We need a vacuum lifter for stone yards. It hangs from the yard crane, and one person uses it to grip a slab of marble, granite or porcelain, lift it, and turn it between lying flat and standing upright for an A-frame rack. Today that takes two people and slings. It should be rated for 700 kg upright and 1,400 kg flat. Slabs run from 1.8 x 0.8 m to 3.2 x 2.0 m and are 20 to 40 mm thick, with thicker pieces that only travel flat. Offcuts down to 0.8 x 0.5 m and 200 kg should go too. It must be able to lay a slab level and bring it within 10 degrees of vertical.

Many yards have 1.6 t cranes, so keep the lifter under 160 kg. When not in use it parks in a bay of 2.2 x 1.5 m, not counting the handle. Yards are wet and dusty, so any electrics need IP54, and nobody wants a mains lead on the hook. There is compressed air everywhere, 8 bar in most yards and only 6 in some. It has to follow EN 13155: twice the rated load still held when the low-vacuum warning comes on, and no release by a single careless move. If the air fails, the slab must stay gripped and must not swing.

We expect to sell about 100 a year and want to build one for around 3,000 euros. We're a small steel fabricator. Our zinc bath takes nothing longer than 1.5 m, and expensive tooling won't pay back at that number.

## Design

**How much stone the vacuum must hold**

I set the low-vacuum warning at -60 kPa and size the grip there. Flat, twice 1,400 kg is 27.5 kN, which needs 0.46 m². Upright, only friction carries the slab. With a coefficient of 0.5, twice 700 kg needs the same 0.46 m². The worst angle is about 63 degrees from flat, where the slab both pulls and slides, and there it needs 0.51 m².

One row of pads along a beam would be the cheapest layout. But a 2.0 m wide slab on a row 350 mm wide overhangs by 825 mm, and 20 mm marble then sees 3 x 26,500 x 0.825² / 0.02 = 2.7 MPa from its own weight, before any jolt from the crane or any vein. Four corner pads that reach 710 mm from the beam cut the overhang to 290 mm and the stress to 0.3 MPa. So I choose a cross frame: one beam, two crossbars, four corner pads of 560 x 250 mm and a centre pad of 680 x 350 mm. Inside their seals they cover 0.58 m².

A fixed frame with this reach would span 2.45 m and not fit the bay. The crossbars therefore slide along the beam and the corner pads along the crossbars, all clamped by star knobs. Linear guides would eat the budget. I use stock tube instead: a 90 x 90 x 4 sleeve slides on an 80 x 80 x 5 beam with 1 mm of room a side. Each crossbar is a 4 mm steel hat section, open toward the slab, and its plain flanges are the rails for the pad carriers.

The worst bending comes with the crossbars fully out, 938 mm from the middle, and the centre pad carrying nothing. Then 6.9 kN acts 615 mm outside the outer bearing, on a section of about 33 cm³: 130 MPa in S355, and slightly more where the beam is drilled for its vacuum port. The crossbars see about 60 MPa beside their sleeves.

The beam ends sag by a few millimetres, which would leave a rigid centre pad with most of the load. Its two screws therefore hang on ten disc springs each, 960 N/mm for the pair, so a share of up to about 5 kN lets it give 5 mm. Every pad also floats by 6 mm on shoulder screws with two light springs, to settle on the stone.

The pads are sand-cast A356. At 500 castings a year, patterns are affordable and dies are not. Steel pads with the same 6 mm floor would add some 24 kg and break the 160 kg limit. A sponge ring stands 7 mm proud of a bonded rubber face, whose channels lead to the port.

**Turning the slab**

The tilt axis is the beam's own axis, 120 mm from the slab. A 40 mm slab of 700 kg asks for 700 x 9.81 x 0.14 = 960 N m upright, and the pads add about 40. A bore-80 cylinder at 8 bar pulls 3.6 kN; on a 209 mm lever, less a tenth for friction, that is 680 N m and not enough. Bore 100 pulls 5.89 kN and gives 1,110 N m. The lever falls to 124 mm when flat, where a centred slab asks for almost nothing. A standard 320 mm stroke gives 107 degrees: the quarter turn and 17 degrees past flat.

I need those 17 degrees because the lifter hangs on one point. The lifting slot is 60 mm behind the beam and 363 mm above it, so with a level slab the hanger leans by atan(60/363), 9 degrees, and the handle's weight brings that to about 11.

Pivot pins through the beam would pierce it, and I want it airtight, because closed at both ends it is a vacuum reserve of about 9 litres that costs no extra tank. So the whole beam turns in four steel rings on the hanger, on acetal discs with square holes. The beam's bending lets the outer two take nearly everything: 7.4 kN on 113 x 11.3 mm is 5.8 MPa.

The hanger is one arch of 20 mm S355 plate. At its weakest section 7.4 kN acts on a 197 mm arm over 11.4 cm³, about 130 MPa, and with the hanger leaning by 10 degrees, sideways bending adds some 65. The slot takes a 2 t shackle and a 1.6 t rope sling.

The cylinder swings in a milled aluminium yoke on two 16 mm pins. These turn in bronze bushes in two folded 8 mm brackets, which dowels keep in line. The same pins carry the handle, so one pivot does both jobs.

**Air, vacuum and the operator's hands**

A coiled hose feeds a filter-regulator, then the tilt lever and an ejector, so no pump motor hangs on the hook. A pilot-operated check with a throttle in each cylinder port shuts the air in and sets the turning speed. A check valve keeps the vacuum if the supply fails. Two shut-offs at the manifold and one for each corner pad let an offcut hang on the centre pad alone. Release means pressing a catch and then sliding a sleeve.

The warning box runs on its own lithium cell. A vacuum switch arms it at each grip, and lamp and buzzer pulse until -60 kPa is reached. Both enclosures are stock ABS boxes with gaskets.

The handle telescopes, 25 mm tube in 30 mm tube, 400 mm in and 40 mm out. It swings from 1 to 61 degrees above level and is locked by two screws. Hoses are tied to its rails and hang in loops long enough for the tilt and the crossbars' travel.

**Building it**

Most steel parts are laser cut, sawn or folded, then welded and zinc plated. The 1.3 m crossbars fit our bath. The beam does not, so it goes to an outside plater with its ports plugged.

The discs go into the rings first, then the centre sleeve between the inner pair, then the beam is pushed through from one end. For that its stop-screw seats must be flush. Brackets, handle and cylinder follow, then the crossbars with their pads, the end stops and the hoses. The end stops unbolt, so a crossbar comes off for service without disturbing the tilt bearings.

**Check against the brief**

- 1,400 kg flat: the grip is met on paper. 0.58 m² at 60 kPa holds 35 kN, 2.5 times the rating. Under a proof load of twice the rating, the same sums put the edges of the hanger's weakest section at 390 MPa, above yield, so it would take a set. A slab 50 mm toward the operator leans the hanger by 17 degrees instead of 10 and raises the sideways 65 MPa to 110. The plate must therefore be 25 mm thick and its arch 68 mm deep at that section instead of 58: 2 x (130 x 0.8 x 0.73 + 110 x 0.64 x 0.85) = 270 MPa, to be tested.
- 700 kg upright: 17.5 kN, also 2.5 times, and 2.3 times at the worst angle on the way, if friction is 0.5. To be tested on wet, polished stone.
- Tilting 700 kg: close at 8 bar, and to be tested. With the slab's middle 50 mm off the beam, the most I allow, it asks for up to 700 x 9.81 x 0.149 + 40 = 1,060 N m, and the shorter crank below takes about 3% off the 1,110, which leaves 1,080. At 6 bar it misses: the torque falls to 830 N m, and I would mark it for 500 kg. It needs a bore of 125, which pulls 6.9 kN at 6 bar and gives over 1,200 N m, but takes a wider yoke and brackets, a thicker crank pin and a higher alarm shelf.
- Slab range: met. With the pads in, a centred slab needs 1.68 x 0.70 m. With a centred 2.0 m slab, the ram fully out and the handle at its lowest, the slab's edge clears the rails by only about 15 mm, so the operator should raise the handle. A hand can be crushed there, so the handle's lowest stop must move up until 100 mm stay free, also with a slab 50 mm off centre and the shorter crank below, which lifts the edge by another 17 mm a degree.
- Offcuts: met. The centre pad holds 5.5 kN upright, 2.8 times 200 kg.
- Level, and within 10 degrees of vertical: a centred 700 kg slab uses about 11 of the 17 degrees past flat, but one that lies 50 mm toward the operator may stop just short of level. A slightly shorter crank must add a few degrees. Upright, I estimate 82 to 84 degrees with 700 kg and nearly 90 with light slabs. To be tested.
- Mass: about 140 kg as drawn, so 1,540 kg on the crane. I expect the changes to add about 10 kg, which leaves only 10 kg to the limit, so the changed lifter must be weighed.
- Parking bay: met, 2.0 x 1.3 m with the crossbars and pads slid in.
- Air failure and IP54: provided for. Leakage, drift and sealing are to be tested.
- Two-step release: met at the release valve. The drain cock on the vacuum reserve opens with a single turn, so it still needs a lock or a guard.
- 3,000 euros: not costed. Stock-tube slides, the beam as reserve, sand castings and bought enclosures serve it.

Two compromises remain. The left crossbar stops 70 mm further out than the right, because a pad hose has to pass the hanger's leg. And the pads' grip on the crossbars is friction: I expect 2.5 kN from two knobs against 1.7 kN of stone a pad upright if the centre pad takes nothing, which needs a pull test. Twice the stone is 3.4 kN, so each carrier also needs a spring pin that drops into holes along its crossbar.

**Why it may not lift stone yet**

None of these changes is in the model that follows. The hanger plate, carrier pins, handle stop, crank and a lock on the drain cock hold up its release; the cylinder holds up only 6 bar yards, provided that it tilts 700 kg at 8 bar with the shorter crank.

design.py (build123d, millimetres) builds the pieces and their assembly, and ends with product, the parts list, where each made piece names the folder of its shop programs. Its other words: bodies: what moves as one, the first standing still; joins: how the copies of a body hold; joints: a tree, each at 0 in the pose drawn; stops: copies that meet at the end of a range; loops: pins that close a linkage; springs: their two ends; cables: drawn only; order: each copy with the way it comes from, and how far; show: about six seconds of the product at work; stands: false if it is held, hung or bolted down; mounted: what a wall, door or bench holds; carries: the load of its use; yearly: how many are made in a year; spec: the ratings, loads, sizes and flows of such a product; drives: what moves each axis; tools: tool points with their payload. Part 1 of 3:

FILE: design.py
"""Five-pad cross-frame vacuum slab lifter with pneumatic tilt: 700 kg upright, 1400 kg flat."""
from math import acos, atan2, cos, degrees, hypot, pi, radians, sin, sqrt, tan

from build123d import *


# ---- Pose
TILT = 68  # slab from flat
ARM_ANGLE = 11  # handle above level
BAR_AT = 690  # crossbars from the middle of the beam
BAR_LEAST = {-1: 550, 1: 480}  # left: where the upper pad's hose still passes the hanger's leg; right: where the corner pads come up to the centre pad
PAD_AT = 515  # corner pads from the beam
PAD_LEAST, PAD_MOST = 165, 585

# ---- Threads: major diameter, pitch, tap drill
M3, M4, M5, M6, M8, M10, M12 = (3, 0.5, 2.5), (4, 0.7, 3.3), (5, 0.8, 4.2), (6, 1, 5), (8, 1.25, 6.8), (10, 1.5, 8.5), (12, 1.75, 10.2)
G14, G38, G12 = (13.16, 1.337, 11.8), (16.66, 1.337, 15.25), (20.96, 1.814, 19)  # ISO 228 pipe threads
CLEAR = {3: 3.4, 4: 4.5, 5: 5.5, 6: 6.6, 8: 9, 10: 11}
STUD_END, PORT_DEPTH = 9, 11  # thread on a fitting, and in its port

# ---- Beam, which is also the vacuum reserve. Frame of the tilting parts: x along the beam, y along the crossbars, z away from the slab
BEAM, BEAM_WALL, BEAM_R, BEAM_L = 80, 5, 10, 1960
CAP, CAP_T, CAP_PLUG_Z = 76, 20, 12
TUBE_L = BEAM_L - 2 * CAP_T
DRAIN_AT = (-28, 26)  # the reserve's lowest corner when the empty lifter hangs upright
BOSS_D, BOSS_L, BOSS_PLAY = 20, 20, 0.2  # blind seats of the beam's stop screws
STOP_T, STOP_W, STOP_Z, STOP_BOLTS = 10, 76, (-56, -8), [(-19, -21), (19, -21)]
RESERVE_X, RESERVE_HOLE, SOCKET = 365, 14, (21.3, 12)  # DIN 2986 half socket G3/8
SLEEVE, SLEEVE_WALL, SLEEVE_R = 90, 4, 9  # EN 10219 tube that slides on the beam as it is sold
CENTRE_L, CENTRE_KNOB_X = 480, -45
JOURNAL_D, JOURNAL_L, JOURNAL_PLAY = 114, 12, 0.6  # discs on the beam, on which it turns in the hanger's rings
JOURNAL_FLANGE, END_PLAY = (124, 3), 0.5
GUIDE, GUIDE_R = 81, 8.5
CRANK_PIN, CRANK_R, CRANK_T, CRANK_GAP, CRANK_PIN_D = (204, 64), 30, 10, 38, 20
VALVE_PLATE_X, VALVE_PLATE_Y, VALVE_PLATE_T = (38, 235), (-40, 58), 4
MANIFOLD, MANIFOLD_AT = (90, 40, 45), (-168, -26)
MANIFOLD_BORE_Z = 32  # over its foot: the main hose passes 5 clear of the rings
MANIFOLD_OUTLETS, MANIFOLD_SCREWS = (-25, 10), [(-22, 13), (22, 13)]
SENSE_X = 0  # port of the vacuum switch's tube

# ---- Hanger. Its frame: x along the beam, z up, the operator at -y
HANGER_Y, HANGER_T = 50, 20
LEG_X, LEG_FOOT = (259, 315), 28
SHOULDER_Z, GABLE, APEX_Z = 286, (72, 357), 397
WINDOW_Z, TONGUE_X, TONGUE_Z, TONGUE_KNEE, TONGUE_TOE = (240, 280), (40, 126), 188, 228, 106
NOTCH_Z = 252  # the crank swings through here
SLOT_W, SLOT_Z = 44, (293, 363)  # takes shackles up to 3.25 t
RING_D, RING_T = 140, 15  # one on each edge of each leg, with the bare beam between them
RING_HEEL = (78, -25)  # the straight back behind the beam that laps the leg, and its lower end; its top is level with the ring's
RING_FACES = [(s * x, s * out) for s in (-1, 1) for x, out in ((LEG_X[0] - RING_T, -1), (LEG_X[1] + RING_T, 1))]  # each ring's free face, and the way it looks
FORK_END = LEG_X[1] + RING_T + END_PLAY + JOURNAL_FLANGE[1]
BRACKET_X, BRACKET_T, BRACKET_BEND, BRACKET_TOP = 67, 8, 10, 290
BRACKET_BOLTS = [(96, 272), (96, 208), (108, 240)]
BRACKET_DOWELS, DOWEL = [(116, 280), (92, 226)], (6, 20)  # keep the two pivots in line
PIVOT, PIVOT_R = (-190, 192), 28  # trunnion of the cylinder and hinge of the handle
PIN_D, PIN_L, PIN_THREAD, PIN_SOCKET = 16, 40, 18, (8, 8)
PIVOT_BUSH_D, PIVOT_BUSH_FLANGE = 22, (28, 1.7)
LOCK_R, LOCK_ANGLE, ARM_SWING = 42, 10, 30  # clamp and range of the handle
ARM_RISE = 20
LOCK_AT = (PIVOT[0] + LOCK_R * cos(radians(LOCK_ANGLE)), PIVOT[1] + LOCK_R * sin(radians(LOCK_ANGLE)))

# ---- Cylinder: ISO 15552, bore 100, stroke 320, with its rod extended by 30. Its frame: origin on the trunnion, y toward the crank
RAM_SQUARE, RAM_BORE, RAM_ROD, RAM_BOLTS, RAM_PILOT = 110, 100, 25, 89, 55
STROKE, RAM_BODY, RAM_STAND, ROD_EXTRA, ROD_THREAD = 320, 138, 51, 30, 40  # the standard's L8 less the stroke, and its WH
YOKE_W, YOKE_Y, YOKE_SEAT, LEAD_IN = 128, (-42, 18), 10, 0.7
RAM_END = YOKE_Y[0] - RAM_BODY - STROKE
BARREL_Y, PISTON_L = (RAM_END + 45, YOKE_Y[0] - 54), 30
RAM_PORTS, EYE_L, EYE_W = (YOKE_Y[0] - 30, RAM_END + 25), 77, 25
TIE_HEAD, TIE_SHANK = 28, 42
RAM_CORNERS = [(a * RAM_BOLTS / 2, b * RAM_BOLTS / 2) for a in (-1, 1) for b in (-1, 1)]


def crank_pin(tilt):
    """Where the crank pin stands from the trunnion, as y and z."""
    c, s = cos(radians(tilt)), sin(radians(tilt))
    return CRANK_PIN[0] * c - CRANK_PIN[1] * s - PIVOT[0], CRANK_PIN[0] * s + CRANK_PIN[1] * c - PIVOT[1]


def crank_opening(reach):
    """The angle between crank and trunnion, seen from the beam, when pin and trunnion are so far apart."""
    crank, trunnion = hypot(*CRANK_PIN), hypot(*PIVOT)
    return degrees(acos((crank**2 + trunnion**2 - reach**2) / (2 * crank * trunnion)))


RAM_IN, RAM_NOW = (hypot(*crank_pin(a)) for a in (90, TILT))
RAM_OUT = RAM_IN + STROKE
TILT_LEAST = 90 + crank_opening(RAM_IN) - crank_opening(RAM_OUT)  # 17 past flat: on its hook the hanger leans by 11 when 700 kg lies level, and by 19 when empty
RAM_ANGLE = degrees(atan2(*crank_pin(TILT)[::-1]))
ROD_L = RAM_IN - BARREL_Y[0] - PISTON_L  # from the crank pin to the piston
ROD_SHOULDER = RAM_IN - YOKE_Y[0] - RAM_STAND - ROD_EXTRA  # from the crank pin; the eye is set so that the stroke ends upright

# ---- Crossbars and pad carriers
BAR_L, BAR_W, BAR_T, BAR_BEND, BAR_FLANGE, BAR_BOTTOM = 1300, 80, 4, 4, 66, -SLEEVE / 2
BAR_TOP, BAR_NOTCH, BAR_SLEEVE_L = SLEEVE / 2 + BAR_T, SLEEVE + 1, 84
BAR_CORNER, BRIDGE_L = 5, 170
BLOCK, BLOCK_SCREWS = (40, 48, 30), [(-14, -17), (14, 17)]
CLIP_Y, CLIP_REACH = 345, 19
CARRIER, CARRIER_T, CARRIER_KNOB = (160, 96), 8, 61.5
GIB, GIB_IN, GIB_PLAY = (35, 15), 45, 1
GIB_SCREWS = [(73.5, y) for y in (-34, 0, 34)]  # from below
BAR_STOPS = [(55, s * y) for s in (-1, 1) for y in (PAD_LEAST - CARRIER[1] / 2 - 5, PAD_MOST + CARRIER[1] / 2 + 5)]
STOP_HEAD = 13  # ISO 4762 M8
# One screw in the beam's back stops each crossbar, and one in each of its sides holds an outer disc in its ring
BEAM_STOPS = [*(Pos(s * (BAR_LEAST[s] - (BAR_SLEEVE_L + STOP_HEAD) / 2), 0, -BEAM / 2) for s in (-1, 1)),
              *(Pos(s * (FORK_END + END_PLAY + STOP_HEAD / 2), 0, 0) * Rot(turn, 0, 0) * Pos(0, 0, -BEAM / 2) for turn in (-90, 90) for s in (-1, 1))]
BAR_MOST = BEAM_L / 2 - BAR_SLEEVE_L / 2
CENTRE_CARRIER = (100, 180)
KNOB_STUD = 15

# ---- Pads: long side along x, machined face at z = 0
SLAB, SLAB_SHIFT, SLAB_Z, FACE_T = (2900, 1600, 20), 100, -120, 4
PAD_Z = SLAB_Z + FACE_T
HEIGHT = (SLAB[1] / 2 - SLAB_SHIFT) * sin(radians(TILT)) + (SLAB[2] - SLAB_Z) * cos(radians(TILT))  # of the tilt axis over the slab's lower edge
FLOOR_T, RIM_H, RIM_W, RIM_R, RIB_H, PORT_D, PORT_H = 6, 24, 27, 13, 19, 34, 27
SPARE_D = 40  # a blank boss at one end of a corner pad's rib
REBATE_W, REBATE_DEPTH = 24, 9  # the seal's seat along the pad's edge
SEAL_W, SEAL_H, SEAL_R = 30, 20, 4  # it stands 7 before the face, so the slab squeezes it by 35%
CHANNEL_W, CHANNEL_PITCH = 5, 70
STUD_D, STUD_THREAD, STUD_PLAY, FLOAT = 16, 18, 0.6, 6
SPRING_D, SPRING_WIRE, SPRING_FREE, SPRING_L, SPRING_POCKET = 22, 2.2, 29, 22, 24
# Under the centre pad's stud heads, 480 N/mm each: they give 3 to 6 as beam and crossbars bend, so that no pad takes over 45% of what it holds at -60 kPa
DISC_SPRING, DISCS = (31.5, 16.3, 1.5, 2.4), 10  # DIN 2093: outside, bore, thickness, height
CORNER = dict(size=(560, 250, 90), rib=44, cross=(), boss=(74, 100), seat=BAR_BOTTOM, port=(210, 62), spare=[(240, 0)],
              studs=[(0, -28), (0, 28)], shoulder=35, stack=0, springs=[(-20, 0), (20, 0)])
CENTRE = dict(size=(680, 350, 110), rib=56, cross=(-250, -125, 125, 250), boss=(180, 60), seat=-SLEEVE / 2, port=(-256, -80), spare=[],
              studs=[(-68, 0), (68, 0)], shoulder=60, stack=DISCS * DISC_SPRING[3], springs=[(-30, 0), (30, 0)])

# ---- Handle. Its frame: origin on the hinge, the rails along -y
RAIL_X, RAIL, RAIL_WALL, RAIL_R, RAIL_L = 225, 30, 2, 4, 610
INNER, INNER_L, GRIP_AT = 25, 620, 1038
STUB_D, STUB_WALL, SECTOR_T, SECTOR_R, SECTOR_PLAY = 25, 4, 6, (24, 56), 0.3
SHIM_T = 2  # the handle's fork goes on with this much room on each side
STUB_X = BRACKET_X + BRACKET_T + SHIM_T + SECTOR_T
GRIP_D, GRIP_BAR_L, GRIP_X, GRIP_SADDLE = 22, 730, 243, 6
REACH_IN, REACH_OUT = GRIP_AT - GRIP_SADDLE - INNER_L - STUB_D / 2, 40  # 158 stay in the rails
REACH_STOP_Y, REACH_SLOT_W = -480, 7  # a screw in each rail's right side, and its slot in the inner rail
REACH_SLOT = (GRIP_AT + REACH_STOP_Y - REACH_IN - M6[0] / 2 - 1, GRIP_AT + REACH_STOP_Y + REACH_OUT + M6[0] / 2)
RAIL_KNOB_Y, MEMBER_Y = -596, -590
DECK_X, DECK_Y, DECK_T = (186, 256), (-620, -568), 5
DECK_TOP = RAIL / 2 + DECK_T
TILT_VALVE_AT, TILT_VALVE_SCREWS = (230, -594), [(-17, -16), (-17, 16)]
EJECTOR_X, EJECTOR_SCREWS, EJECTOR_PILOT = 100, [(-22, 0), (22, 0)], 3.2  # behind the cross member, beside the sweep of the cylinder's tail, on two 3.9 tapping screws
LUG_X, LUG_W, LUG_T, LUG_H = 15, 22, 5, 33  # holds the slide valve over the cross member
FILTER_Y, FILTER_D, FILTER_L = -150, 30, 76  # in the hose under the right rail
RELEASE, CATCH, CATCH_Z = 14, 5, 23.5  # strokes of the slide valve's sleeve and of its catch, and the catch's place
TIES = {-1: (-92, -255, -442), 1: (-235, -392)}
HOSE_D, SUCTION_D, TUBE_D = 19, 14, 8
SUCTION_TIE = -360  # holds the ejector's hose on the right rail's inner side, clear of the cylinder's pilot checks

# ---- Alarm and regulator, on a shelf between the brackets
SHELF_Z, SHELF_T, SHELF_BEND = 265, 3, 3
SHELF_X, SHELF_Y, SHELF_TAB_Y, SHELF_FOOT, SHELF_RELIEF = (-61, 186), (-194, -92), -130, 222, 5
SHELF_SCREWS = [(-101, 232), (-121, 232)]
CASE, LID_H, WALL = (125, 85, 40), 13.5, 2.5  # stock enclosure 125 x 85 x 55
GASKET_T, GASKET_GAP, CASE_POST, CASE_SPIGOT = 2, 1.5, 11, 6  # a lid stops on four spigots and squeezes its foam by 25%
CASE_AT, CASE_FEET = (62.5, -137), [(-44, 20), (44, 20)]
BOARD, BOARD_T, BOARD_Z, PLUG_Y = (80, 40), 1.6, 10, -14
BOARD_HOLES = [(a * (BOARD[0] / 2 - 4), b * (BOARD[1] / 2 - 4)) for a in (-1, 1) for b in (-1, 1)]
CELL_D, CELL_L, CELL_CLIP_T, CELL_CLIPS = 19, 69, 1.5, (-18, 18)  # protected 18650 pack in two clips
CELL_AT = (WALL + CELL_CLIP_T + (CELL_D - CASE[1]) / 2, 25)
JACK_AT = (50, 10)  # in the back of the case, under a cap
SOUND_AT, SOUND_D, SOUND_PITCH, MEMBRANE = (14, 22), 4, 7, (32, 22, 0.3)  # holes behind a membrane
LAMP_BOX, LAMP_LID_H, LAMP_BOX_AT = (60, 70, 55), 8.5, (-31, -147)  # stock enclosure 70 x 60 x 65
LAMPS, WIRE_HOLE = [(12, 29), (12, 48)], (-160, 305, 10)
LEAD_D, LEAD_WAYS = 2.5, [(2.2 * cos(radians(a)), 2.2 * sin(radians(a))) for a in (0, 240, 120)]  # through the grommet
SENSOR_SCREWS, SENSOR_PORT, SENSOR_NOSE, SENSE_D = [(-14, 0), (14, 0)], (41, 14), 12, 6  # the vacuum switch, whose port looks out of the lamp box's back, and its tube
REGULATOR_AT, REGULATOR_SCREWS, BOWL_HOLE = (158, -165), [(-16, -16), (16, 16)], 33
PILOT = 2.3  # for 2.9 tapping screws

# ---- Shackle and sling
SHACKLE_BAR, SHACKLE_IN, SHACKLE_LEG, SHACKLE_PIN, SHACKLE_EYE = 13, 36, 42, 16, 32
BOW_Z = SLOT_Z[1] + sqrt((SHACKLE_IN / 2) ** 2 - (HANGER_T / 2) ** 2)
ROPE_D, SLING_EYE, SLING_SPLICE, SLING_L = 11, 300, 170, 1000
FERRULE_D, FERRULE_L, FERRULE_TOP = 17, 55, 755

X, Y, Z = Vector(1, 0, 0), Vector(0, 1, 0), Vector(0, 0, 1)
UP = (Align.CENTER, Align.CENTER, Align.MIN)


# ======== Features
def rod(at, along, d, length, mode=Mode.ADD):
    with Locations(Plane(at, z_dir=along)):
        Cylinder(d / 2, length, align=UP, mode=mode)


def bore(at, along, d, depth):
    rod(at, along, d, depth, Mode.SUBTRACT)


def block(xs, ys, zs, mode=Mode.ADD):
    with Locations((sum(xs) / 2, sum(ys) / 2, sum(zs) / 2)):
        Box(*(abs(b - a) for a, b in (xs, ys, zs)), mode=mode)


def hexagon(at, along, flats, length, mode=Mode.ADD):
    with BuildSketch(Plane(at, z_dir=along)) as outline:
        RegularPolygon(flats / 2, 6, major_radius=False)
    extrude(outline.sketch, length, dir=along, mode=mode)


def tapped(at, along, thread, depth, drilled):
    """A tapped hole that goes on at the tap drill's size."""
    bore(at, along, thread[0], depth)
    bore(at, along, thread[2], drilled)


def lead_in(at, along, d):
    """The chamfer at a bore's mouth."""
    with Locations(Plane(at, z_dir=along)):
        Cone(d / 2 + LEAD_IN, d / 2, LEAD_IN, align=UP, mode=Mode.SUBTRACT)


def turned(points):
    """A body of revolution about z through the points (radius, z)."""
    with BuildSketch(Plane.XZ) as half:
        Polygon(*points, align=None)
    revolve(half.sketch, Axis.Z)


def rounded(corners):
    """A flat outline through the corners (x, y) or (x, y, radius)."""
    with BuildSketch() as outline:
        Polygon(*(c[:2] for c in corners), align=None)
        for c in corners:
            if len(c) > 2:
                fillet(outline.vertices().sort_by_distance((c[0], c[1], 0))[0], c[2])
    return outline.sketch


def tangent(point, centre, r, side):
    """Where a line from the point touches the circle, on its left (1) or right (-1)."""
    dx, dy = point[0] - centre[0], point[1] - centre[1]
    a = atan2(dy, dx) - side * atan2(sqrt(dx * dx + dy * dy - r * r), r)
    return centre[0] + r * cos(a), centre[1] + r * sin(a)


def square_tube(size, wall, r, plane, length):
    with BuildSketch(plane) as section:
        RectangleRounded(size, size, r)
        RectangleRounded(size - 2 * wall, size - 2 * wall, r - wall, mode=Mode.SUBTRACT)
    extrude(section.sketch, length)


def pad_ring(pad, outer, inner, z):
    """A band that follows a pad's edge, between two distances inward from it."""
    length, width, r = pad["size"]
    with BuildSketch(Plane.XY.offset(z)) as band:
        RectangleRounded(length - 2 * outer, width - 2 * outer, r - outer)
        RectangleRounded(length - 2 * inner, width - 2 * inner, r - inner, mode=Mode.SUBTRACT)
    return band.sketch


# ======== Hanger
def make_hanger_plate():
    outer = [(LEG_X[1], LEG_FOOT), (LEG_X[1], SHOULDER_Z, 30), (*GABLE, 60)]
    inner = [(TONGUE_X[0], NOTCH_Z, 15), (TONGUE_X[0], TONGUE_Z, 6), (TONGUE_TOE, TONGUE_Z, 10), (TONGUE_X[1], TONGUE_KNEE, 20), (TONGUE_X[1], WINDOW_Z[1], 12), (LEG_X[0], WINDOW_Z[0], 30), (LEG_X[0], LEG_FOOT)]
    left = [(-c[0], *c[1:]) for c in reversed(inner + outer)]
    with BuildPart() as plate:
        extrude(rounded(inner + outer + [(0, APEX_Z, 40)] + left), HANGER_T, dir=Z)
        with BuildSketch():
            with Locations((0, sum(SLOT_Z) / 2)):
                SlotOverall(SLOT_Z[1] - SLOT_Z[0], SLOT_W, rotation=90)
        extrude(amount=HANGER_T, mode=Mode.SUBTRACT)
        for side in (-1, 1):
            for x, z in BRACKET_BOLTS:
                bore((side * x, z, 0), Z, M10[0], HANGER_T)
            for x, z in BRACKET_DOWELS:
                bore((side * x, z, 0), Z, DOWEL[0], HANGER_T)
    return plate.part


def ring_outline():
    back, top = RING_HEEL[0], RING_D / 2
    with BuildSketch() as outline:
        Circle(RING_D / 2)
        add(rounded([(0, 0), tangent(RING_HEEL, (0, 0), RING_D / 2, 1), (*RING_HEEL, 20), (back, top, 6), (0, top)]))
    return outline.sketch


def make_hanger_ring():
    """Bored before it is welded; the four are set in line on a mandrel."""
    with BuildPart() as ring:
        extrude(ring_outline(), RING_T, dir=Z)
        bore((0, 0, 0), Z, JOURNAL_D, RING_T)
    return ring.part


def bracket_side():
    """The bracket's cheek, as y and z, from the end of its bend."""
    root = HANGER_Y - BRACKET_T - BRACKET_BEND
    brow, chin = (-135, 247), (-15, TONGUE_Z)
    top, bottom = tangent(brow, PIVOT, PIVOT_R, -1), tangent(chin, PIVOT, PIVOT_R, 1)
    with BuildSketch() as cheek:
        with BuildLine():
            Polyline(bottom, chin, (root, TONGUE_Z), (root, BRACKET_TOP), (-10, BRACKET_TOP), brow, top)
            ThreePointArc(top, (PIVOT[0] - PIVOT_R, PIVOT[1]), bottom)
        make_face()
    return cheek.sketch


def bracket_flange():
    """The bracket's flange, as x and z, from the end of its bend."""
    root = BRACKET_X + BRACKET_T + BRACKET_BEND
    return rounded([(root, TONGUE_Z), (TONGUE_TOE + 10, TONGUE_Z, 6), (TONGUE_X[1], TONGUE_KNEE - 10, 20), (TONGUE_X[1], BRACKET_TOP, 8), (root, BRACKET_TOP)])


def make_right_bracket():
    centre = (BRACKET_X + BRACKET_T + BRACKET_BEND, HANGER_Y - BRACKET_T - BRACKET_BEND)
    with BuildPart() as bracket:
        extrude(Plane.YZ.offset(BRACKET_X) * bracket_side(), BRACKET_T, dir=X)
        extrude(Plane.XZ.offset(-HANGER_Y) * bracket_flange(), BRACKET_T, dir=-Y)
        with BuildSketch(Plane.XY.offset(TONGUE_Z)):
            with Locations(centre):
                Circle(BRACKET_BEND + BRACKET_T)
                Circle(BRACKET_BEND, mode=Mode.SUBTRACT)
                Rectangle(40, 40, align=(Align.MAX, Align.MIN), mode=Mode.INTERSECT)
        extrude(amount=BRACKET_TOP - TONGUE_Z)
        for x, z in BRACKET_BOLTS:
            bore((x, HANGER_Y, z), -Y, CLEAR[10], BRACKET_T)
        for x, z in BRACKET_DOWELS:
            bore((x, HANGER_Y, z), -Y, DOWEL[0], BRACKET_T)
        for (y, z), d in [(PIVOT, PIVOT_BUSH_D), (LOCK_AT, CLEAR[10]), *((at, CLEAR[5]) for at in SHELF_SCREWS)]:
            bore((BRACKET_X, y, z), X, d, BRACKET_T)
    return bracket.part


def make_left_bracket():
    right = make_right_bracket()
    with BuildPart() as bracket:
        add(right)
        mirror(about=Plane.YZ, mode=Mode.REPLACE)
    return bracket.part


PIVOT_BUSH_PROFILE = [(PIVOT_BUSH_D / 2 - 0.4, BRACKET_T - 0.2), (PIVOT_BUSH_D / 2 + 0.02, BRACKET_T - 1.2), (PIVOT_BUSH_D / 2 + 0.02, 0), (PIVOT_BUSH_FLANGE[0] / 2, 0), (PIVOT_BUSH_FLANGE[0] / 2, -PIVOT_BUSH_FLANGE[1])]


PIVOT_BORE = PIN_D + 0.15
PIVOT_BORE_PROFILE = [(PIVOT_BORE / 2 + LEAD_IN, BRACKET_T - 0.2), (PIVOT_BORE / 2, BRACKET_T - 0.2 - LEAD_IN), (PIVOT_BORE / 2, -PIVOT_BUSH_FLANGE[1])]


def make_pivot_bush():  # 0.04 tight in the bracket, and shut in by its flange
    with BuildPart() as bush:
        turned([*PIVOT_BUSH_PROFILE, *reversed(PIVOT_BORE_PROFILE)])
    return bush.part


PIN_PROFILE = [(M12[0] / 2 - 1.2, PIN_THREAD), (M12[0] / 2, PIN_THREAD - 1.2), (M12[0] / 2, 3.5), (4.7, 3.5), (4.7, 0), (PIN_D / 2 - 0.53, 0), (PIN_D / 2 - 0.03, -0.5), (PIN_D / 2 - 0.03, -PIN_L)]


def make_pivot_pin():  # 0.2 of play in its bush
    with BuildPart() as pin:
        turned([(0, PIN_THREAD), *PIN_PROFILE, (0, -PIN_L)])
        hexagon((0, 0, -PIN_L), Z, *PIN_SOCKET, Mode.SUBTRACT)
        bore((0, 0, -PIN_L), Z, PIN_SOCKET[0], PIN_SOCKET[1] + 3)
    return pin.part


def make_yoke():
    """Trunnion flange on the cylinder's ISO 15552 face: pilot 55, four M10 on a square of 89."""
    with BuildPart() as yoke:
        with BuildSketch(Plane.XZ.offset(-YOKE_Y[1])):
            RectangleRounded(YOKE_W, RAM_SQUARE, 8)
            Circle(RAM_PILOT / 2 + 0.1, mode=Mode.SUBTRACT)
            with Locations(*RAM_CORNERS):
                Circle(CLEAR[10] / 2, mode=Mode.SUBTRACT)
        extrude(amount=YOKE_Y[1] - YOKE_Y[0])
        for side in (-1, 1):
            bore((side * YOKE_W / 2, 0, 0), -side * X, PIN_D, YOKE_SEAT)
            lead_in((side * YOKE_W / 2, 0, 0), -side * X, PIN_D)
            tapped((side * YOKE_W / 2, 0, 0), -side * X, M12, YOKE_SEAT + PIN_THREAD + 3, YOKE_W / 2)
    return yoke.part


CRANK_W = CRANK_GAP + 2 * CRANK_T
CLIP_GROOVE = (19, 1.3)  # DIN 471 for a shaft of 20
CRANK_PIN_PROFILE = [(9, CRANK_W + 6), (9.97, CRANK_W + 5), (9.97, CRANK_W + 0.3 + CLIP_GROOVE[1]), (CLIP_GROOVE[0] / 2, CRANK_W + 0.3 + CLIP_GROOVE[1]), (CLIP_GROOVE[0] / 2, CRANK_W + 0.3), (9.97, CRANK_W + 0.3), (9.97, 0), (13.5, 0), (14, -0.5), (14, -5)]


def make_crank_pin():
    with BuildPart() as pin:
        turned([(0, CRANK_W + 6), *CRANK_PIN_PROFILE, (0, -5)])
    return pin.part


# ======== Beam and centre sleeve
def make_beam():
    with BuildPart() as beam:
        square_tube(BEAM, BEAM_WALL, BEAM_R, Plane.YZ.offset(-TUBE_L / 2), TUBE_L)
        bore((RESERVE_X, 0, BEAM / 2), -Z, RESERVE_HOLE, BEAM_WALL)
        for seat in BEAM_STOPS:
            bore(seat.position, seat.z_axis.direction, BOSS_D + BOSS_PLAY, BEAM_WALL)
    return beam.part


BOSS_TAP = (12, 14)


def make_stop_boss():
    """Welded flush into the beam's wall. Its thread is blind, so the reserve stays tight"""
    with BuildPart() as boss:
        rod((0, 0, 0), Z, BOSS_D, BOSS_L)
        tapped((0, 0, 0), Z, M8, *BOSS_TAP)
    return boss.part


CAP_TAP = (12, 15)


def beam_cap(port, size):
    """Butts on the tube's end, with a ledge for the weld all round. Its bolt holes are blind, so the reserve stays tight."""
    with BuildPart() as cap:
        with BuildSketch():
            RectangleRounded(CAP, CAP, BEAM_R - (BEAM - CAP) / 2)
        extrude(amount=CAP_T)
        bore((*port, 0), Z, size[0], CAP_T)
        for y, z in STOP_BOLTS:
            tapped((y, z, CAP_T), -Z, M10, *CAP_TAP)
    return cap.part


def make_end_cap():
    return beam_cap((0, CAP_PLUG_Z), G38)


def make_drain_cap():
    return beam_cap(DRAIN_AT, G14)


def make_end_stop():
    with BuildPart() as stop:
        with BuildSketch():
            with Locations((0, sum(STOP_Z) / 2)):
                RectangleRounded(STOP_W, STOP_Z[1] - STOP_Z[0], 8)
            with Locations(*STOP_BOLTS):
                Circle(CLEAR[10] / 2, mode=Mode.SUBTRACT)
        extrude(amount=STOP_T)
    return stop.part


MANIFOLD_HOLES = [(MANIFOLD_AT[0] + x, MANIFOLD_AT[1] + y) for x, y in MANIFOLD_SCREWS]


def make_centre_sleeve():
    with BuildPart() as sleeve:
        square_tube(SLEEVE, SLEEVE_WALL, SLEEVE_R, Plane.YZ.offset(-CENTRE_L / 2), CENTRE_L)
        bore((CENTRE_KNOB_X, -SLEEVE / 2, 0), Y, CLEAR[8], SLEEVE_WALL)
        for x, y in MANIFOLD_HOLES:
            bore((x, y, SLEEVE / 2), -Z, CLEAR[4], SLEEVE_WALL)
    return sleeve.part


JOURNAL_R = (JOURNAL_D - JOURNAL_PLAY) / 2


def make_journal_disc():
    """Slid on the beam, and greased; it bears 6 MPa at most. Sleeve or stop screws keep its flange at the ring, which shuts the beam in even if the disc should break."""
    flange_r, flange_t = JOURNAL_FLANGE[0] / 2, JOURNAL_FLANGE[1]
    with BuildPart() as disc:
        turned([(0, -flange_t), (flange_r, -flange_t), (flange_r, 0), (JOURNAL_R, 0), (JOURNAL_R, JOURNAL_L - LEAD_IN), (JOURNAL_R - LEAD_IN, JOURNAL_L), (0, JOURNAL_L)])
        with BuildSketch():
            RectangleRounded(GUIDE, GUIDE, GUIDE_R)
        extrude(amount=JOURNAL_L, both=True, mode=Mode.SUBTRACT)
        chamfer(disc.faces().sort_by(Axis.Z)[-1].inner_wires()[0].edges(), LEAD_IN)
    return disc.part


def make_crank_plate():
    """Stands on the front and the upper side of the centre sleeve."""
    half = SLEEVE / 2
    toe, knee, heel = (-half + SLEEVE_R, 78), (165, 106), (half, 12)
    front, back = tangent(knee, CRANK_PIN, CRANK_R, 1), tangent(heel, CRANK_PIN, CRANK_R, -1)
    with BuildPart() as plate:
        with BuildSketch():
            with BuildLine():
                Polyline(front, knee, toe, (toe[0], half), (half - SLEEVE_R, half))
                RadiusArc((half - SLEEVE_R, half), (half, half - SLEEVE_R), SLEEVE_R)
                Polyline((half, half - SLEEVE_R), heel, back)
                ThreePointArc(back, (CRANK_PIN[0] + CRANK_R, CRANK_PIN[1]), front)
            make_face()
            with Locations(CRANK_PIN):
                Circle(CRANK_PIN_D / 2, mode=Mode.SUBTRACT)
        extrude(amount=CRANK_T, dir=Z)
    return plate.part


def make_valve_plate():
    with BuildPart() as plate:
        with BuildSketch():
            with Locations((-sum(VALVE_PLATE_X) / 2, sum(VALVE_PLATE_Y) / 2)):
                RectangleRounded(VALVE_PLATE_X[1] - VALVE_PLATE_X[0], VALVE_PLATE_Y[1] - VALVE_PLATE_Y[0], 5)
            with Locations(*MANIFOLD_HOLES):
                Circle(M4[0] / 2, mode=Mode.SUBTRACT)
        extrude(amount=VALVE_PLATE_T)
    return plate.part


def make_rating_pad():
    """The blank twin of the valve plate, on the other side of the crank."""
    with BuildPart() as plate:
        with BuildSketch():
            with Locations((sum(VALVE_PLATE_X) / 2, sum(VALVE_PLATE_Y) / 2)):
                RectangleRounded(VALVE_PLATE_X[1] - VALVE_PLATE_X[0], VALVE_PLATE_Y[1] - VALVE_PLATE_Y[0], 5)
        extrude(amount=VALVE_PLATE_T)
    return plate.part


def make_centre_carrier():
    with BuildPart() as plate:
        with BuildSketch():
            RectangleRounded(*CENTRE_CARRIER, 12)
            with Locations(*((y, x) for x, y in CENTRE["studs"])):
                Circle((STUD_D + STUD_PLAY) / 2, mode=Mode.SUBTRACT)
        extrude(amount=CARRIER_T)
    return plate.part


def make_manifold():
    """The origin is on its bore."""
    length, width, high = MANIFOLD
    with BuildPart() as manifold:
        with Locations((0, 0, -MANIFOLD_BORE_Z)):
            Box(length, width, high, align=UP)
        tapped((-length / 2, 0, 0), X, G38, PORT_DEPTH, length - 25)
        with Locations(Plane((length / 2 - 25, 0, 0), z_dir=X)):
            Cone(G38[2] / 2, 0, G38[2] / 2 / tan(radians(59)), align=UP, mode=Mode.SUBTRACT)
        tapped((length / 2, 0, 0), -X, G14, PORT_DEPTH, 30)
        for x in MANIFOLD_OUTLETS:
            tapped((x, -width / 2, 0), Y, G38, PORT_DEPTH, width / 2)
        tapped((SENSE_X, width / 2, 0), -Y, M5, 6, width / 2)
        for x, y in MANIFOLD_SCREWS:
            bore((x, y, -MANIFOLD_BORE_Z), Z, CLEAR[4], high)
    return manifold.part


# ======== Crossbars
def make_crossbar():
    """A hat section with plain flanges, notched right through its sides for the sleeve."""
    wall, flange, r, t = BAR_W / 2, BAR_FLANGE, BAR_BEND, BAR_T
    upper = [(wall, BAR_TOP, r + t), (wall, BAR_BOTTOM + t, r), (flange, BAR_BOTTOM + t)]
    lower = [(flange, BAR_BOTTOM), (wall - t, BAR_BOTTOM, r + t), (wall - t, BAR_TOP - t, r)]
    hat = rounded(upper + lower + [(-c[0], *c[1:]) for c in reversed(upper + lower)])
    with BuildPart() as bar:
        extrude(Plane.XZ * hat, BAR_L / 2, both=True)
        fillet(bar.edges().filter_by(Axis.Z).filter_by(lambda edge: abs(edge.center().X) > flange - 1), BAR_CORNER)
        for side in (-1, 1):
            block((side * (wall - t - r - 2), side * flange), (-BAR_NOTCH / 2, BAR_NOTCH / 2), (BAR_BOTTOM, BAR_TOP), Mode.SUBTRACT)
            bore((CLIP_REACH, side * CLIP_Y, BAR_TOP), -Z, M4[0], t)
        for x, y in BLOCK_SCREWS:
            bore((x, y, BAR_TOP), -Z, M4[0], t)
        for x, y in BAR_STOPS:
            bore((x, y, BAR_BOTTOM), Z, M6[0], t)
    return bar.part


def make_crossbar_sleeve():
    with BuildPart() as sleeve:
        square_tube(SLEEVE, SLEEVE_WALL, SLEEVE_R, Plane.YZ.offset(-BAR_SLEEVE_L / 2), BAR_SLEEVE_L)
        bore((0, 0, -SLEEVE / 2), Z, CLEAR[8], SLEEVE_WALL)  # for the clamp knob
        for x, y in BLOCK_SCREWS:
            bore((x, y, SLEEVE / 2), -Z, CLEAR[6], SLEEVE_WALL)
    return sleeve.part


def make_bridge_plate():
    """Joins a crossbar's flanges under the sleeve, where the notch parts them"""
    wing, waist, notch = BAR_FLANGE - 4, BAR_SLEEVE_L / 2 - 2, BAR_NOTCH / 2
    side = [(wing, -BRIDGE_L / 2, 5), (wing, -notch, 3), (waist, -notch, 4), (waist, notch, 4), (wing, notch, 3), (wing, BRIDGE_L / 2, 5)]
    with BuildPart() as plate:
        extrude(rounded(side + [(-x, -y, r) for x, y, r in side]), BAR_T, dir=Z)
        bore((0, 0, 0), Z, 28, BAR_T)
    return plate.part


def make_distributor():
    """Parts a crossbar's hose for its two pads."""
    length, width, high = BLOCK
    with BuildPart() as distributor:
        Box(length, width, high)
        for side in (-1, 1):
            tapped((side * length / 2, 0, 0), -side * X, G38, PORT_DEPTH - 1, length / 2)
            tapped((0, side * width / 2, 0), -side * Y, G38, PORT_DEPTH, width / 2)
        for x, y in BLOCK_SCREWS:
            bore((x, y, -high / 2), Z, CLEAR[4], high)
    return distributor.part


CARRIER_SCREWS = [(s * x, y) for s in (-1, 1) for x, y in GIB_SCREWS]


def make_carrier_plate():
    with BuildPart() as plate:
        with BuildSketch():
            RectangleRounded(*CARRIER, 4)
            with Locations(*CORNER["studs"]):
                Circle((STUD_D + STUD_PLAY) / 2, mode=Mode.SUBTRACT)
            with Locations(*CARRIER_SCREWS):
                Circle(CLEAR[6] / 2, mode=Mode.SUBTRACT)
        extrude(amount=CARRIER_T)
    return plate.part


def make_gib():
    """Hooks over a crossbar's flange, and takes a knob that clamps the carrier anywhere along it. The two knobs of a carrier hold 2.5 kN."""
    with BuildPart() as gib:
        block((GIB_IN, GIB_IN + GIB[0]), (-CARRIER[1] / 2, CARRIER[1] / 2), (0, GIB[1]))
        block((GIB_IN, BAR_FLANGE + GIB_PLAY), (-CARRIER[1] / 2, CARRIER[1] / 2), (0, BAR_T + GIB_PLAY), Mode.SUBTRACT)
        for x, y in GIB_SCREWS:
            bore((x, y, 0), Z, M6[0], GIB[1])
        bore((CARRIER_KNOB, 0, 0), Z, M8[0], GIB[1])
    return gib.part


# ======== Pads
def boss_top(pad):
    return pad["seat"] - CARRIER_T - FLOAT - PAD_Z


def spring_seat(pad):
    return pad["seat"] - CARRIER_T - SPRING_L - PAD_Z


def stud_seat(pad):
    """The floor of the bore in which a stud's shoulder stands, 21 deep or more."""
    return pad["seat"] + pad["stack"] - pad["shoulder"] - PAD_Z


def pad_casting(pad, stock=0):
    """A pad as cast: floor, rounded rim, ribs, centre boss and port boss. Stock stands on the faces that are milled."""
    length, width, r = pad["size"]
    top, (boss_l, boss_w), flare = boss_top(pad), pad["boss"], tan(radians(16))
    with BuildPart() as casting:
        with BuildSketch():
            RectangleRounded(length, width, r)
        extrude(amount=RIM_H, taper=2)
        fillet(casting.edges().group_by(Axis.Z)[-1], RIM_R)
        with BuildSketch(Plane.XY.offset(RIM_H)):
            RectangleRounded(length - 2 * RIM_W, width - 2 * RIM_W, r - RIM_W)
        extrude(amount=FLOOR_T - RIM_H, taper=30, mode=Mode.SUBTRACT)
        fillet(casting.faces().filter_by(Plane.XY).sort_by(Axis.Z)[-1].inner_wires()[0].edges(), 10)
        fillet(casting.faces().filter_by(Plane.XY).sort_by(Axis.Z)[1].edges(), 6)
        ribs = [(Plane.YZ, length, pad["rib"], RIB_H), *((Plane.XZ.shift_origin((x, 0, 0)), width, 22, RIB_H - 3) for x in pad["cross"])]
        for plane, span, rib_w, rib_h in ribs:
            foot = rib_w / 2 + (rib_h - FLOOR_T) * tan(radians(25))
            half = [(foot + 8, FLOOR_T - 1), (foot + 8, FLOOR_T - 0.2), (foot, FLOOR_T + 0.2, 5), (rib_w / 2, rib_h, 5)]
            extrude(plane * rounded(half + [(-c[0], *c[1:]) for c in reversed(half)]), span / 2 - RIM_W + 5, both=True)
        for z, blend in ((FLOOR_T - 1, 7), (FLOOR_T + 1.5, 2.5), (FLOOR_T + 6, 0), (top + stock, 0)):
            spread = (top - z) * flare + blend
            with BuildSketch(Plane.XY.offset(z)):
                RectangleRounded(boss_l + 2 * spread, boss_w + 2 * spread, 16 + spread)
        loft(ruled=True)
        with BuildSketch(Plane.XY.offset(RIB_H - 2)):
            RectangleRounded(boss_l + 150, pad["rib"] - 8, 12)
        with BuildSketch(Plane.XY.offset(top - 10)):
            RectangleRounded(boss_l - 10, pad["rib"] - 20, 6)
        loft()
        port = rounded([(0, FLOOR_T - 1), (PORT_D / 2 + 9, FLOOR_T - 1), (PORT_D / 2 + 9, FLOOR_T - 0.3), (PORT_D / 2 + 2, FLOOR_T + 0.3, 4), (PORT_D / 2, PORT_H + stock), (0, PORT_H + stock)])
        revolve(Pos(*pad["port"]) * (Plane.XZ * port), Axis((*pad["port"], 0), Z))
        for x, y in pad["spare"]:
            spare = rounded([(0, FLOOR_T - 1), (SPARE_D / 2 + 2, FLOOR_T - 1), (SPARE_D / 2, PORT_H, 4), (0, PORT_H)])
            revolve(Pos(x, y) * (Plane.XZ * spare), Axis((x, y, 0), Z))
        if stock:
            extrude(casting.faces().sort_by(Axis.Z)[0], stock, taper=-2)
    return casting.part


STUD_TAP = (STUD_THREAD + 3, STUD_THREAD + 6)


def machined_pad(pad):
    casting = pad_casting(pad)
    with BuildPart() as plate:
        add(casting)
        extrude(pad_ring(pad, -1, REBATE_W, 0), REBATE_DEPTH, mode=Mode.SUBTRACT)
        for x, y in pad["springs"]:
            bore((x, y, boss_top(pad)), -Z, SPRING_POCKET, boss_top(pad) - spring_seat(pad))
        for x, y in pad["studs"]:
            bore((x, y, boss_top(pad)), -Z, STUD_D, boss_top(pad) - stud_seat(pad))
            lead_in((x, y, boss_top(pad)), -Z, STUD_D)
            tapped((x, y, stud_seat(pad)), -Z, M12, *STUD_TAP)
        tapped((*pad["port"], PORT_H), -Z, G38, PORT_DEPTH + 3, PORT_H)
    return plate.part


def pad_seal(pad):
    """A ring of closed-cell EPDM sponge that follows a sawn or bowed slab. It is glued in the pad's rebate, and the vacuum draws it against the rebate's wall."""
    with BuildPart() as seal:
        extrude(pad_ring(pad, REBATE_W - SEAL_W, REBATE_W, REBATE_DEPTH), -SEAL_H)
        foot, back = seal.faces().sort_by(Axis.Z)[0], seal.faces().sort_by(Axis.Z)[-1]
        fillet(foot.edges() + back.outer_wire().edges(), SEAL_R)
    return seal.part


def pad_face(pad):
    """Rubber inside the seal, with channels that lead to the port"""
    length, width, r = pad["size"]
    inset, (port_x, port_y) = REBATE_W + 1, pad["port"]
    count = round(abs(port_x) / CHANNEL_PITCH)
    with BuildPart() as face:
        with BuildSketch():
            RectangleRounded(length - 2 * inset, width - 2 * inset, r - inset)
            SlotCenterToCenter(2 * abs(port_x), CHANNEL_W, mode=Mode.SUBTRACT)
            with GridLocations(abs(port_x) / count, 0, 2 * count + 1, 1):
                SlotOverall(width - 2 * inset - 70, CHANNEL_W, rotation=90, mode=Mode.SUBTRACT)
            with Locations((port_x, port_y)):
                Circle(9, mode=Mode.SUBTRACT)
        extrude(amount=FACE_T)
    return face.part


def make_corner_pad():
    return machined_pad(CORNER)


def make_centre_pad():
    return machined_pad(CENTRE)


def make_corner_seal():
    return pad_seal(CORNER)


def make_centre_seal():
    return pad_seal(CENTRE)


def make_corner_face():
    return pad_face(CORNER)


def make_centre_face():
    return pad_face(CENTRE)


def make_pad_spring():
    with BuildPart() as spring:
        rod((0, 0, 0), Z, SPRING_D, SPRING_L)
        bore((0, 0, 0), Z, SPRING_D - 2 * SPRING_WIRE, SPRING_L)
    return spring.part


# ======== Handle
RAIL_CROWN = (RAIL / 2 - RAIL_R) * sqrt(2) + RAIL_R  # from a tube's axis to its corner
INNER_CROWN = (INNER / 2 - RAIL_R) * sqrt(2) + RAIL_R
KNOB_WAY = Vector(1, 0, -1).normalized()  # the knob bears on the lower outer corner


def outer_rail(side):
    with BuildPart() as rail:
        square_tube(RAIL, RAIL_WALL, RAIL_R, Plane.XZ.offset(-RAIL / 2), RAIL_L + RAIL / 2)
        with BuildSketch(Plane.YZ):
            Rectangle(RAIL, RAIL, align=(Align.MIN, Align.CENTER))
            Circle(RAIL / 2 + 1, mode=Mode.SUBTRACT)
            Circle(STUB_D / 2 + 0.1)
        extrude(amount=RAIL / 2, both=True, mode=Mode.SUBTRACT)
        bore(Y * RAIL_KNOB_Y, KNOB_WAY, CLEAR[8], RAIL)
        if side < 0:
            mirror(about=Plane.YZ, mode=Mode.REPLACE)
        bore(Y * REACH_STOP_Y, X, CLEAR[6], RAIL)
    return rail.part


def make_right_rail():
    return outer_rail(1)


def make_left_rail():
    return outer_rail(-1)


STUB_L = RAIL_X + RAIL / 2 - STUB_X
MEMBER_L, VENT_D = 2 * RAIL_X - RAIL, 5


def make_stub():
    with BuildPart() as stub:
        rod((0, 0, 0), Z, STUB_D, STUB_L)
        bore((0, 0, 0), Z, STUB_D - 2 * STUB_WALL, STUB_L)
    return stub.part


def make_sector():
    """Clamped to the bracket by a screw in its slot; its middle line is x."""
    spread = radians(ARM_SWING + 15)
    ends = [(SECTOR_R[1] * cos(spread), s * SECTOR_R[1] * sin(spread)) for s in (1, -1)]
    roots = [tangent(end, (0, 0), SECTOR_R[0], s) for end, s in zip(ends, (-1, 1))]
    with BuildPart() as sector:
        with BuildSketch() as outline:
            with BuildLine():
                ThreePointArc(ends[0], (SECTOR_R[1], 0), ends[1])
                Line(ends[1], roots[1])
                ThreePointArc(roots[1], (-SECTOR_R[0], 0), roots[0])
                Line(roots[0], ends[0])
            make_face()
            fillet(outline.vertices().group_by(Axis.X)[-1], 6)
            SlotArc(Edge.make_circle(LOCK_R, start_angle=-ARM_SWING - 0.5, end_angle=ARM_SWING + 0.5), 10.6, mode=Mode.SUBTRACT)
            Circle((PIN_D + SECTOR_PLAY) / 2, mode=Mode.SUBTRACT)
        extrude(amount=SECTOR_T, dir=Z)
    return sector.part


def make_sector_shim():
    """Pushed by its tail between sector and bracket, on the lock screw"""
    with BuildPart() as shim:
        with BuildSketch():
            with Locations((11, 0)):
                SlotCenterToCenter(22, 24)
            Circle(CLEAR[10] / 2, mode=Mode.SUBTRACT)
        extrude(amount=SHIM_T)
    return shim.part


def make_cross_member():
    with BuildPart() as member:
        square_tube(RAIL, RAIL_WALL, RAIL_R, Plane.YZ.offset(-MEMBER_L / 2), MEMBER_L)
        for side in (-1, 1):
            bore((side * (MEMBER_L / 2 - 20), RAIL / 2, 0), -Y, VENT_D, RAIL_WALL)  # drains the plating bath
        for x, z in EJECTOR_SCREWS:
            bore((EJECTOR_X + x, RAIL / 2, z), -Y, EJECTOR_PILOT, RAIL_WALL)
    return member.part


DECK_HOLES = [(TILT_VALVE_AT[0] + x, TILT_VALVE_AT[1] + y) for x, y in TILT_VALVE_SCREWS]


def make_valve_deck():
    with BuildPart() as deck:
        with BuildSketch():
            with Locations((sum(DECK_X) / 2, sum(DECK_Y) / 2)):
                RectangleRounded(DECK_X[1] - DECK_X[0], DECK_Y[1] - DECK_Y[0], 6)
            with Locations(*DECK_HOLES):
                Circle(M4[0] / 2, mode=Mode.SUBTRACT)
        extrude(amount=DECK_T)
    return deck.part


def make_inner_rail():
    """Its end is notched for the grip bar, whose axis is x."""
    with BuildPart() as rail:
        square_tube(INNER, RAIL_WALL, RAIL_R, Plane.XZ.offset(-GRIP_SADDLE - INNER_L), INNER_L)
        bore((-INNER / 2, 0, 0), X, GRIP_D, INNER)
        with BuildSketch(Plane.YZ):
            with Locations((sum(REACH_SLOT) / 2, 0)):
                SlotOverall(REACH_SLOT[1] - REACH_SLOT[0], REACH_SLOT_W)
        extrude(amount=INNER, mode=Mode.SUBTRACT)
    return rail.part


def make_grip_bar():
    with BuildPart() as bar:
        rod((0, 0, -GRIP_BAR_L / 2), Z, GRIP_D, GRIP_BAR_L)
        bore((0, 0, -GRIP_BAR_L / 2), Z, GRIP_D - 2 * RAIL_WALL, GRIP_BAR_L)
    return bar.part


def make_valve_lug():
    """Stands on the cross member; the slide valve and its hose tail are screwed together through it"""
    with BuildPart() as lug:
        with BuildSketch():
            Rectangle(LUG_W, LUG_H, align=(Align.CENTER, Align.MIN))
            with Locations((0, LUG_H)):
                Circle(15)
                Circle(17 / 2, mode=Mode.SUBTRACT)
        extrude(amount=LUG_T)
    return lug.part


# ======== Alarm
SHELF_HOLES = [
    *(((CASE_AT[0] + x, CASE_AT[1] - z), CLEAR[4]) for x, z in CASE_FEET),
    *(((REGULATOR_AT[0] + x, REGULATOR_AT[1] + y), CLEAR[4]) for x, y in REGULATOR_SCREWS),
    (REGULATOR_AT, BOWL_HOLE),
]
SENSOR_HOLES = [(LAMP_BOX_AT[0] + x, LAMP_BOX_AT[1] + y) for x, y in SENSOR_SCREWS]


def shelf_top():
    """The shelf's flat top, between the bends of its two legs."""
    root, edge = BRACKET_X - SHELF_T - SHELF_BEND, SHELF_TAB_Y - SHELF_RELIEF
    corners = [(-root, SHELF_Y[1]), (-root, SHELF_TAB_Y), (-root + 3, SHELF_TAB_Y), (-root + 3, edge), (SHELF_X[0], edge), (SHELF_X[0], SHELF_Y[0], 5), (SHELF_X[1], SHELF_Y[0], 5),
               (SHELF_X[1], edge, 5), (root - 3, edge), (root - 3, SHELF_TAB_Y), (root, SHELF_TAB_Y), (root, SHELF_Y[1])]
    outline = rounded(corners)
    with BuildSketch() as top:
        add(outline)
        for at, d in SHELF_HOLES:
            with Locations(at):
                Circle(d / 2, mode=Mode.SUBTRACT)
    return top.sketch


def make_alarm_shelf():
    root, r, t = BRACKET_X - SHELF_T - SHELF_BEND, SHELF_BEND, SHELF_T
    with BuildPart() as shelf:
        extrude(Plane.XY.offset(SHELF_Z) * shelf_top(), t, dir=-Z)
        for s in (-1, 1):
            leg = rounded([(s * (root - 1), SHELF_Z), (s * BRACKET_X, SHELF_Z, r + t), (s * BRACKET_X, SHELF_FOOT), (s * (BRACKET_X - t), SHELF_FOOT), (s * (BRACKET_X - t), SHELF_Z - t, r), (s * (root - 1), SHELF_Z - t)])
            extrude(Plane.XZ.offset(-SHELF_Y[1]) * leg, SHELF_Y[1] - SHELF_TAB_Y, dir=-Y)
            for y, z in SHELF_SCREWS:
                bore((s * BRACKET_X, y, z), -s * X, CLEAR[5], t)
        for x, y in SENSOR_HOLES:
            bore((x, y, SHELF_Z), -Z, M3[0], t)
    return shelf.part


def make_alarm_board():
    with BuildPart() as board:
        with BuildSketch():
            Rectangle(*BOARD)
            with Locations(*BOARD_HOLES):
                Circle(1.6, mode=Mode.SUBTRACT)
        extrude(amount=BOARD_T)
    return board.part

# ======== Bought: two stock enclosures, drilled to order by their maker. Without draft
def lid_screws(size):
    return [(a * (size[0] / 2 - 6), b * (size[1] / 2 - 6)) for a in (-1, 1) for b in (-1, 1)]


def enclosure(size):
    """A base that is open toward +z, with a post in each corner."""
    length, width, deep = size
    with BuildSketch() as outside:
        RectangleRounded(length, width, 4)
    extrude(outside.sketch, deep)
    with BuildSketch(Plane.XY.offset(WALL)) as inside:
        RectangleRounded(length - 2 * WALL, width - 2 * WALL, 1.5)
    extrude(inside.sketch, deep, mode=Mode.SUBTRACT)
    for x, y in lid_screws(size):
        rod((x, y, 0), Z, CASE_POST, deep)
        rod((x, y, deep), Z, CASE_SPIGOT, GASKET_GAP)
        bore((x, y, deep + GASKET_GAP), -Z, PILOT, 12)


def make_alarm_case():
    """Its lid faces the operator; y is up."""
    length, high, _ = CASE
    with BuildPart() as case:
        enclosure(CASE)
        for x, y in BOARD_HOLES:
            rod((x, y, 0), Z, 7, BOARD_Z)
            bore((x, y, BOARD_Z), -Z, PILOT, 8.5)
        for x, z in CASE_FEET:
            bore((x, -high / 2, z), Y, CLEAR[4], WALL)
        bore((*JACK_AT, 0), Z, 8.2, WALL)
        bore((-length / 2, WIRE_HOLE[1] - SHELF_Z - high / 2, CASE_AT[1] - WIRE_HOLE[0]), X, WIRE_HOLE[2], WALL)
        for a in (-1, 0, 1):
            for b in (-0.5, 0.5):
                bore((length / 2, SOUND_AT[0] + a * SOUND_PITCH, SOUND_AT[1] + b * SOUND_PITCH), -X, SOUND_D, WALL)
    return case.part


def make_lamp_box():
    """Houses the vacuum switch, whose screws hold it on the shelf, and carries the two lamps."""
    length, deep, _ = LAMP_BOX
    with BuildPart() as box:
        enclosure(LAMP_BOX)
        for x, y in SENSOR_SCREWS:
            bore((x, y, 0), Z, CLEAR[3], WALL)
        for x, z in LAMPS:
            bore((x, -deep / 2, z), Y, 5.1, WALL)
        bore((0, deep / 2, WALL + SENSOR_PORT[1]), -Y, SENSOR_NOSE + 0.2, WALL)
        bore((length / 2, WIRE_HOLE[0] - LAMP_BOX_AT[1], WIRE_HOLE[1] - SHELF_Z), -X, WIRE_HOLE[2], WALL)
    return box.part


def make_lid_gasket(size):
    length, width, _ = size
    with BuildPart() as gasket:
        with BuildSketch():
            RectangleRounded(length, width, 4)
            Rectangle(length - 2 * WALL, width - 2 * CASE_POST - 1, mode=Mode.SUBTRACT)
            Rectangle(length - 2 * CASE_POST - 1, width - 2 * WALL, mode=Mode.SUBTRACT)
            with Locations(*lid_screws(size)):
                Circle(CASE_SPIGOT / 2 + 0.1, mode=Mode.SUBTRACT)
        extrude(amount=GASKET_T)
    return gasket.part


def make_lid(size, high):
    length, width, _ = size
    with BuildPart() as lid:
        with BuildSketch():
            RectangleRounded(length, width, 4)
        extrude(amount=high)
        fillet(lid.edges().group_by(Axis.Z)[-1], 2)
        with BuildSketch():
            RectangleRounded(length - 2 * WALL, width - 2 * WALL, 1.5)
        extrude(amount=high - WALL, mode=Mode.SUBTRACT)
        for x, y in lid_screws(size):
            rod((x, y, 0), Z, CASE_POST, high - 1)
            bore((x, y, 0), Z, CLEAR[3], high)
            bore((x, y, high), -Z, 6.5, high - 5)
    return lid.part


def make_cell_clip():
    """Its foot is toward -y; the cell lies along z."""
    r = CELL_D / 2
    with BuildPart() as clip:
        with BuildSketch():
            Circle(r + CELL_CLIP_T - 0.3)
            with Locations((0, -r - CELL_CLIP_T)):
                Rectangle(CELL_D, 3, align=(Align.CENTER, Align.MIN))
            Circle(r, mode=Mode.SUBTRACT)
            Rectangle(CELL_D - 2, CELL_D, align=(Align.CENTER, Align.MIN), mode=Mode.SUBTRACT)
        extrude(amount=6, both=True)
    return clip.part


# ======== Bought: fasteners
def make_cap_screw(d, length):
    head, key = {3: (5.5, 2.5), 4: (7, 3), 5: (8.5, 4), 6: (10, 5), 8: (13, 6), 10: (16, 8)}[d]
    with BuildPart() as screw:
        turned([(0, -length), (d / 2 - 0.5, -length), (d / 2, 0.5 - length), (d / 2, 0), (head / 2, 0), (head / 2, 0.9 * d), (head / 2 - 0.1 * d, d), (0, d)])
        hexagon((0, 0, d), -Z, key, 0.55 * d, Mode.SUBTRACT)
    return screw.part


def make_hex_bolt(length):  # ISO 4017 M10
    with BuildPart() as bolt:
        hexagon((0, 0, 0), Z, 16, 6.4)
        turned([(0, -length), (4.1, -length), (5, 0.9 - length), (5, 0), (0, 0)])
    return bolt.part


def make_dowel():  # ISO 2338
    with BuildPart() as dowel:
        rod((0, 0, 0), Z, *DOWEL)
        chamfer(dowel.edges().filter_by(GeomType.CIRCLE), 0.5)
    return dowel.part


def make_tapping_screw(d, length):
    r, head, high = d / 2, 0.95 * d, 0.83 * d
    with BuildPart() as screw:
        turned([(0, -length), (0.2 * r, -length), (r, 0.8 * d - length), (r, 0), (head, 0), (head, 0.58 * high), (0.65 * head, high), (0, high)])
        for turn in (0, 90):
            with Locations((0, 0, high)):
                Box(d, 0.7, high, rotation=(0, 0, turn), mode=Mode.SUBTRACT)
    return screw.part


def make_washer(inside, outside, thick):
    with BuildPart() as washer:
        rod((0, 0, 0), Z, outside, thick)
        bore((0, 0, 0), Z, inside, thick)
    return washer.part


def make_nut(d, flats, high):
    with BuildPart() as nut:
        hexagon((0, 0, 0), Z, flats, high)
        bore((0, 0, 0), Z, d, high)
    return nut.part


def make_insert_nut(d):  # ISO 10511
    flats, body, high = {4: (7, 3.2, 5), 5: (8, 4.7, 6.2)}[d]
    with BuildPart() as nut:
        hexagon((0, 0, 0), Z, flats, body)
        turned([(0, body), (0.47 * flats, body), (0.4 * flats, high), (0, high)])
        bore((0, 0, 0), Z, d, high)
    return nut.part


def make_circlip():
    with BuildPart() as clip:
        rod((0, 0, 0), Z, 24.5, 1.2)
        block((9, 14), (-5, 5), (0, 1.2))
        bore((0, 0, 0), Z, CLIP_GROOVE[0], 1.2)
        block((0, 15), (-1, 1), (0, 1.2), Mode.SUBTRACT)
    return clip.part


def make_pad_stud(shoulder):  # ISO 7379 shoulder screw
    r = STUD_D / 2 - 0.02
    with BuildPart() as stud:
        turned([(0, -shoulder - STUD_THREAD), (6, -shoulder - STUD_THREAD), (6, -shoulder), (r, -shoulder), (r, 0), (12, 0), (12, 10), (11, 11), (0, 11)])
        hexagon((0, 0, 11), -Z, 8, 6, Mode.SUBTRACT)
    return stud.part


def make_disc_springs():
    outside, inside, thick, high = DISC_SPRING
    rise = high - thick
    with BuildPart() as stack:
        for k in range(DISCS):
            at_bore, at_rim = (k * high, k * high + rise)[:: -1 if k % 2 else 1]
            turned([(inside / 2, at_bore), (inside / 2 + 1, at_bore), (outside / 2 - 1, at_rim), (outside / 2, at_rim),
                    (outside / 2, at_rim + thick), (outside / 2 - 1, at_rim + thick), (inside / 2 + 1, at_bore + thick), (inside / 2, at_bore + thick)])
    return stack.part


def make_star_knob():
    """DIN 6336; the origin is the tip of its stud."""
    with BuildPart() as knob:
        with BuildSketch(Plane.XY.offset(KNOB_STUD + 11)) as star:
            Circle(20)
            with PolarLocations(23, 6):
                Circle(7, mode=Mode.SUBTRACT)
            fillet(star.vertices(), 2.5)
        extrude(amount=13)
        fillet(knob.edges().group_by(Axis.Z)[-1], 2)
        turned([(0, 0), (3, 0), (4, 1), (4, KNOB_STUD), (8, KNOB_STUD), (9, KNOB_STUD + 11), (0, KNOB_STUD + 11)])
    return knob.part


def make_grip():
    reach = GRIP_BAR_L / 2 - GRIP_X
    with BuildPart() as grip:
        with BuildSketch(Plane.XZ):
            with BuildLine():
                Polyline((15, reach - 6), (15, 26))
                ThreePointArc((15, 26), (24, 12), (15, 0))
                Polyline((15, 0), (GRIP_D / 2 - 0.3, 0), (GRIP_D / 2 - 0.3, reach), (0, reach), (0, reach + 5), (6, reach + 5))
                ThreePointArc((6, reach + 5), (12.5, reach + 1), (15, reach - 6))
            make_face()
        revolve(axis=Axis.Z)
    return grip.part


def make_tube_plug():
    inside = STUB_D / 2 - STUB_WALL + 0.02
    with BuildPart() as plug:
        turned([(0, -9), (inside - 0.6, -9), (inside, -7), (inside, 0), (STUB_D / 2 - 0.5, 0), (STUB_D / 2 - 1.5, 1.5), (0, 2)])
    return plug.part


def make_cable_tie(size, low, high, r):
    """Round a square tube and the hoses that lie under and on it."""
    with BuildPart() as tie:
        with BuildSketch():
            with Locations((0, (high + low) / 2)):
                RectangleRounded(size + 2.4, high - low + 2.4, r + 1.2)
                RectangleRounded(size, high - low, r, mode=Mode.SUBTRACT)
        extrude(amount=2.4, both=True)
    return tie.part


def make_hose_clip():
    """The hose runs along y; the origin is under the screw."""
    with BuildPart() as clip:
        rod((-CLIP_REACH, -6, HOSE_D / 2 + 1.5), Y, HOSE_D + 3, 12)
        block((-CLIP_REACH, 6), (-6, 6), (0, 2))
        bore((-CLIP_REACH, -6, HOSE_D / 2 + 1.5), Y, HOSE_D + 0.6, 12)
        bore((0, 0, 0), Z, CLEAR[4], 2)
    return clip.part


# ======== Bought: shackle and sling
SHACKLE_OUT = SHACKLE_IN / 2 + SHACKLE_BAR + 0.5  # from its middle to the outside of an eye
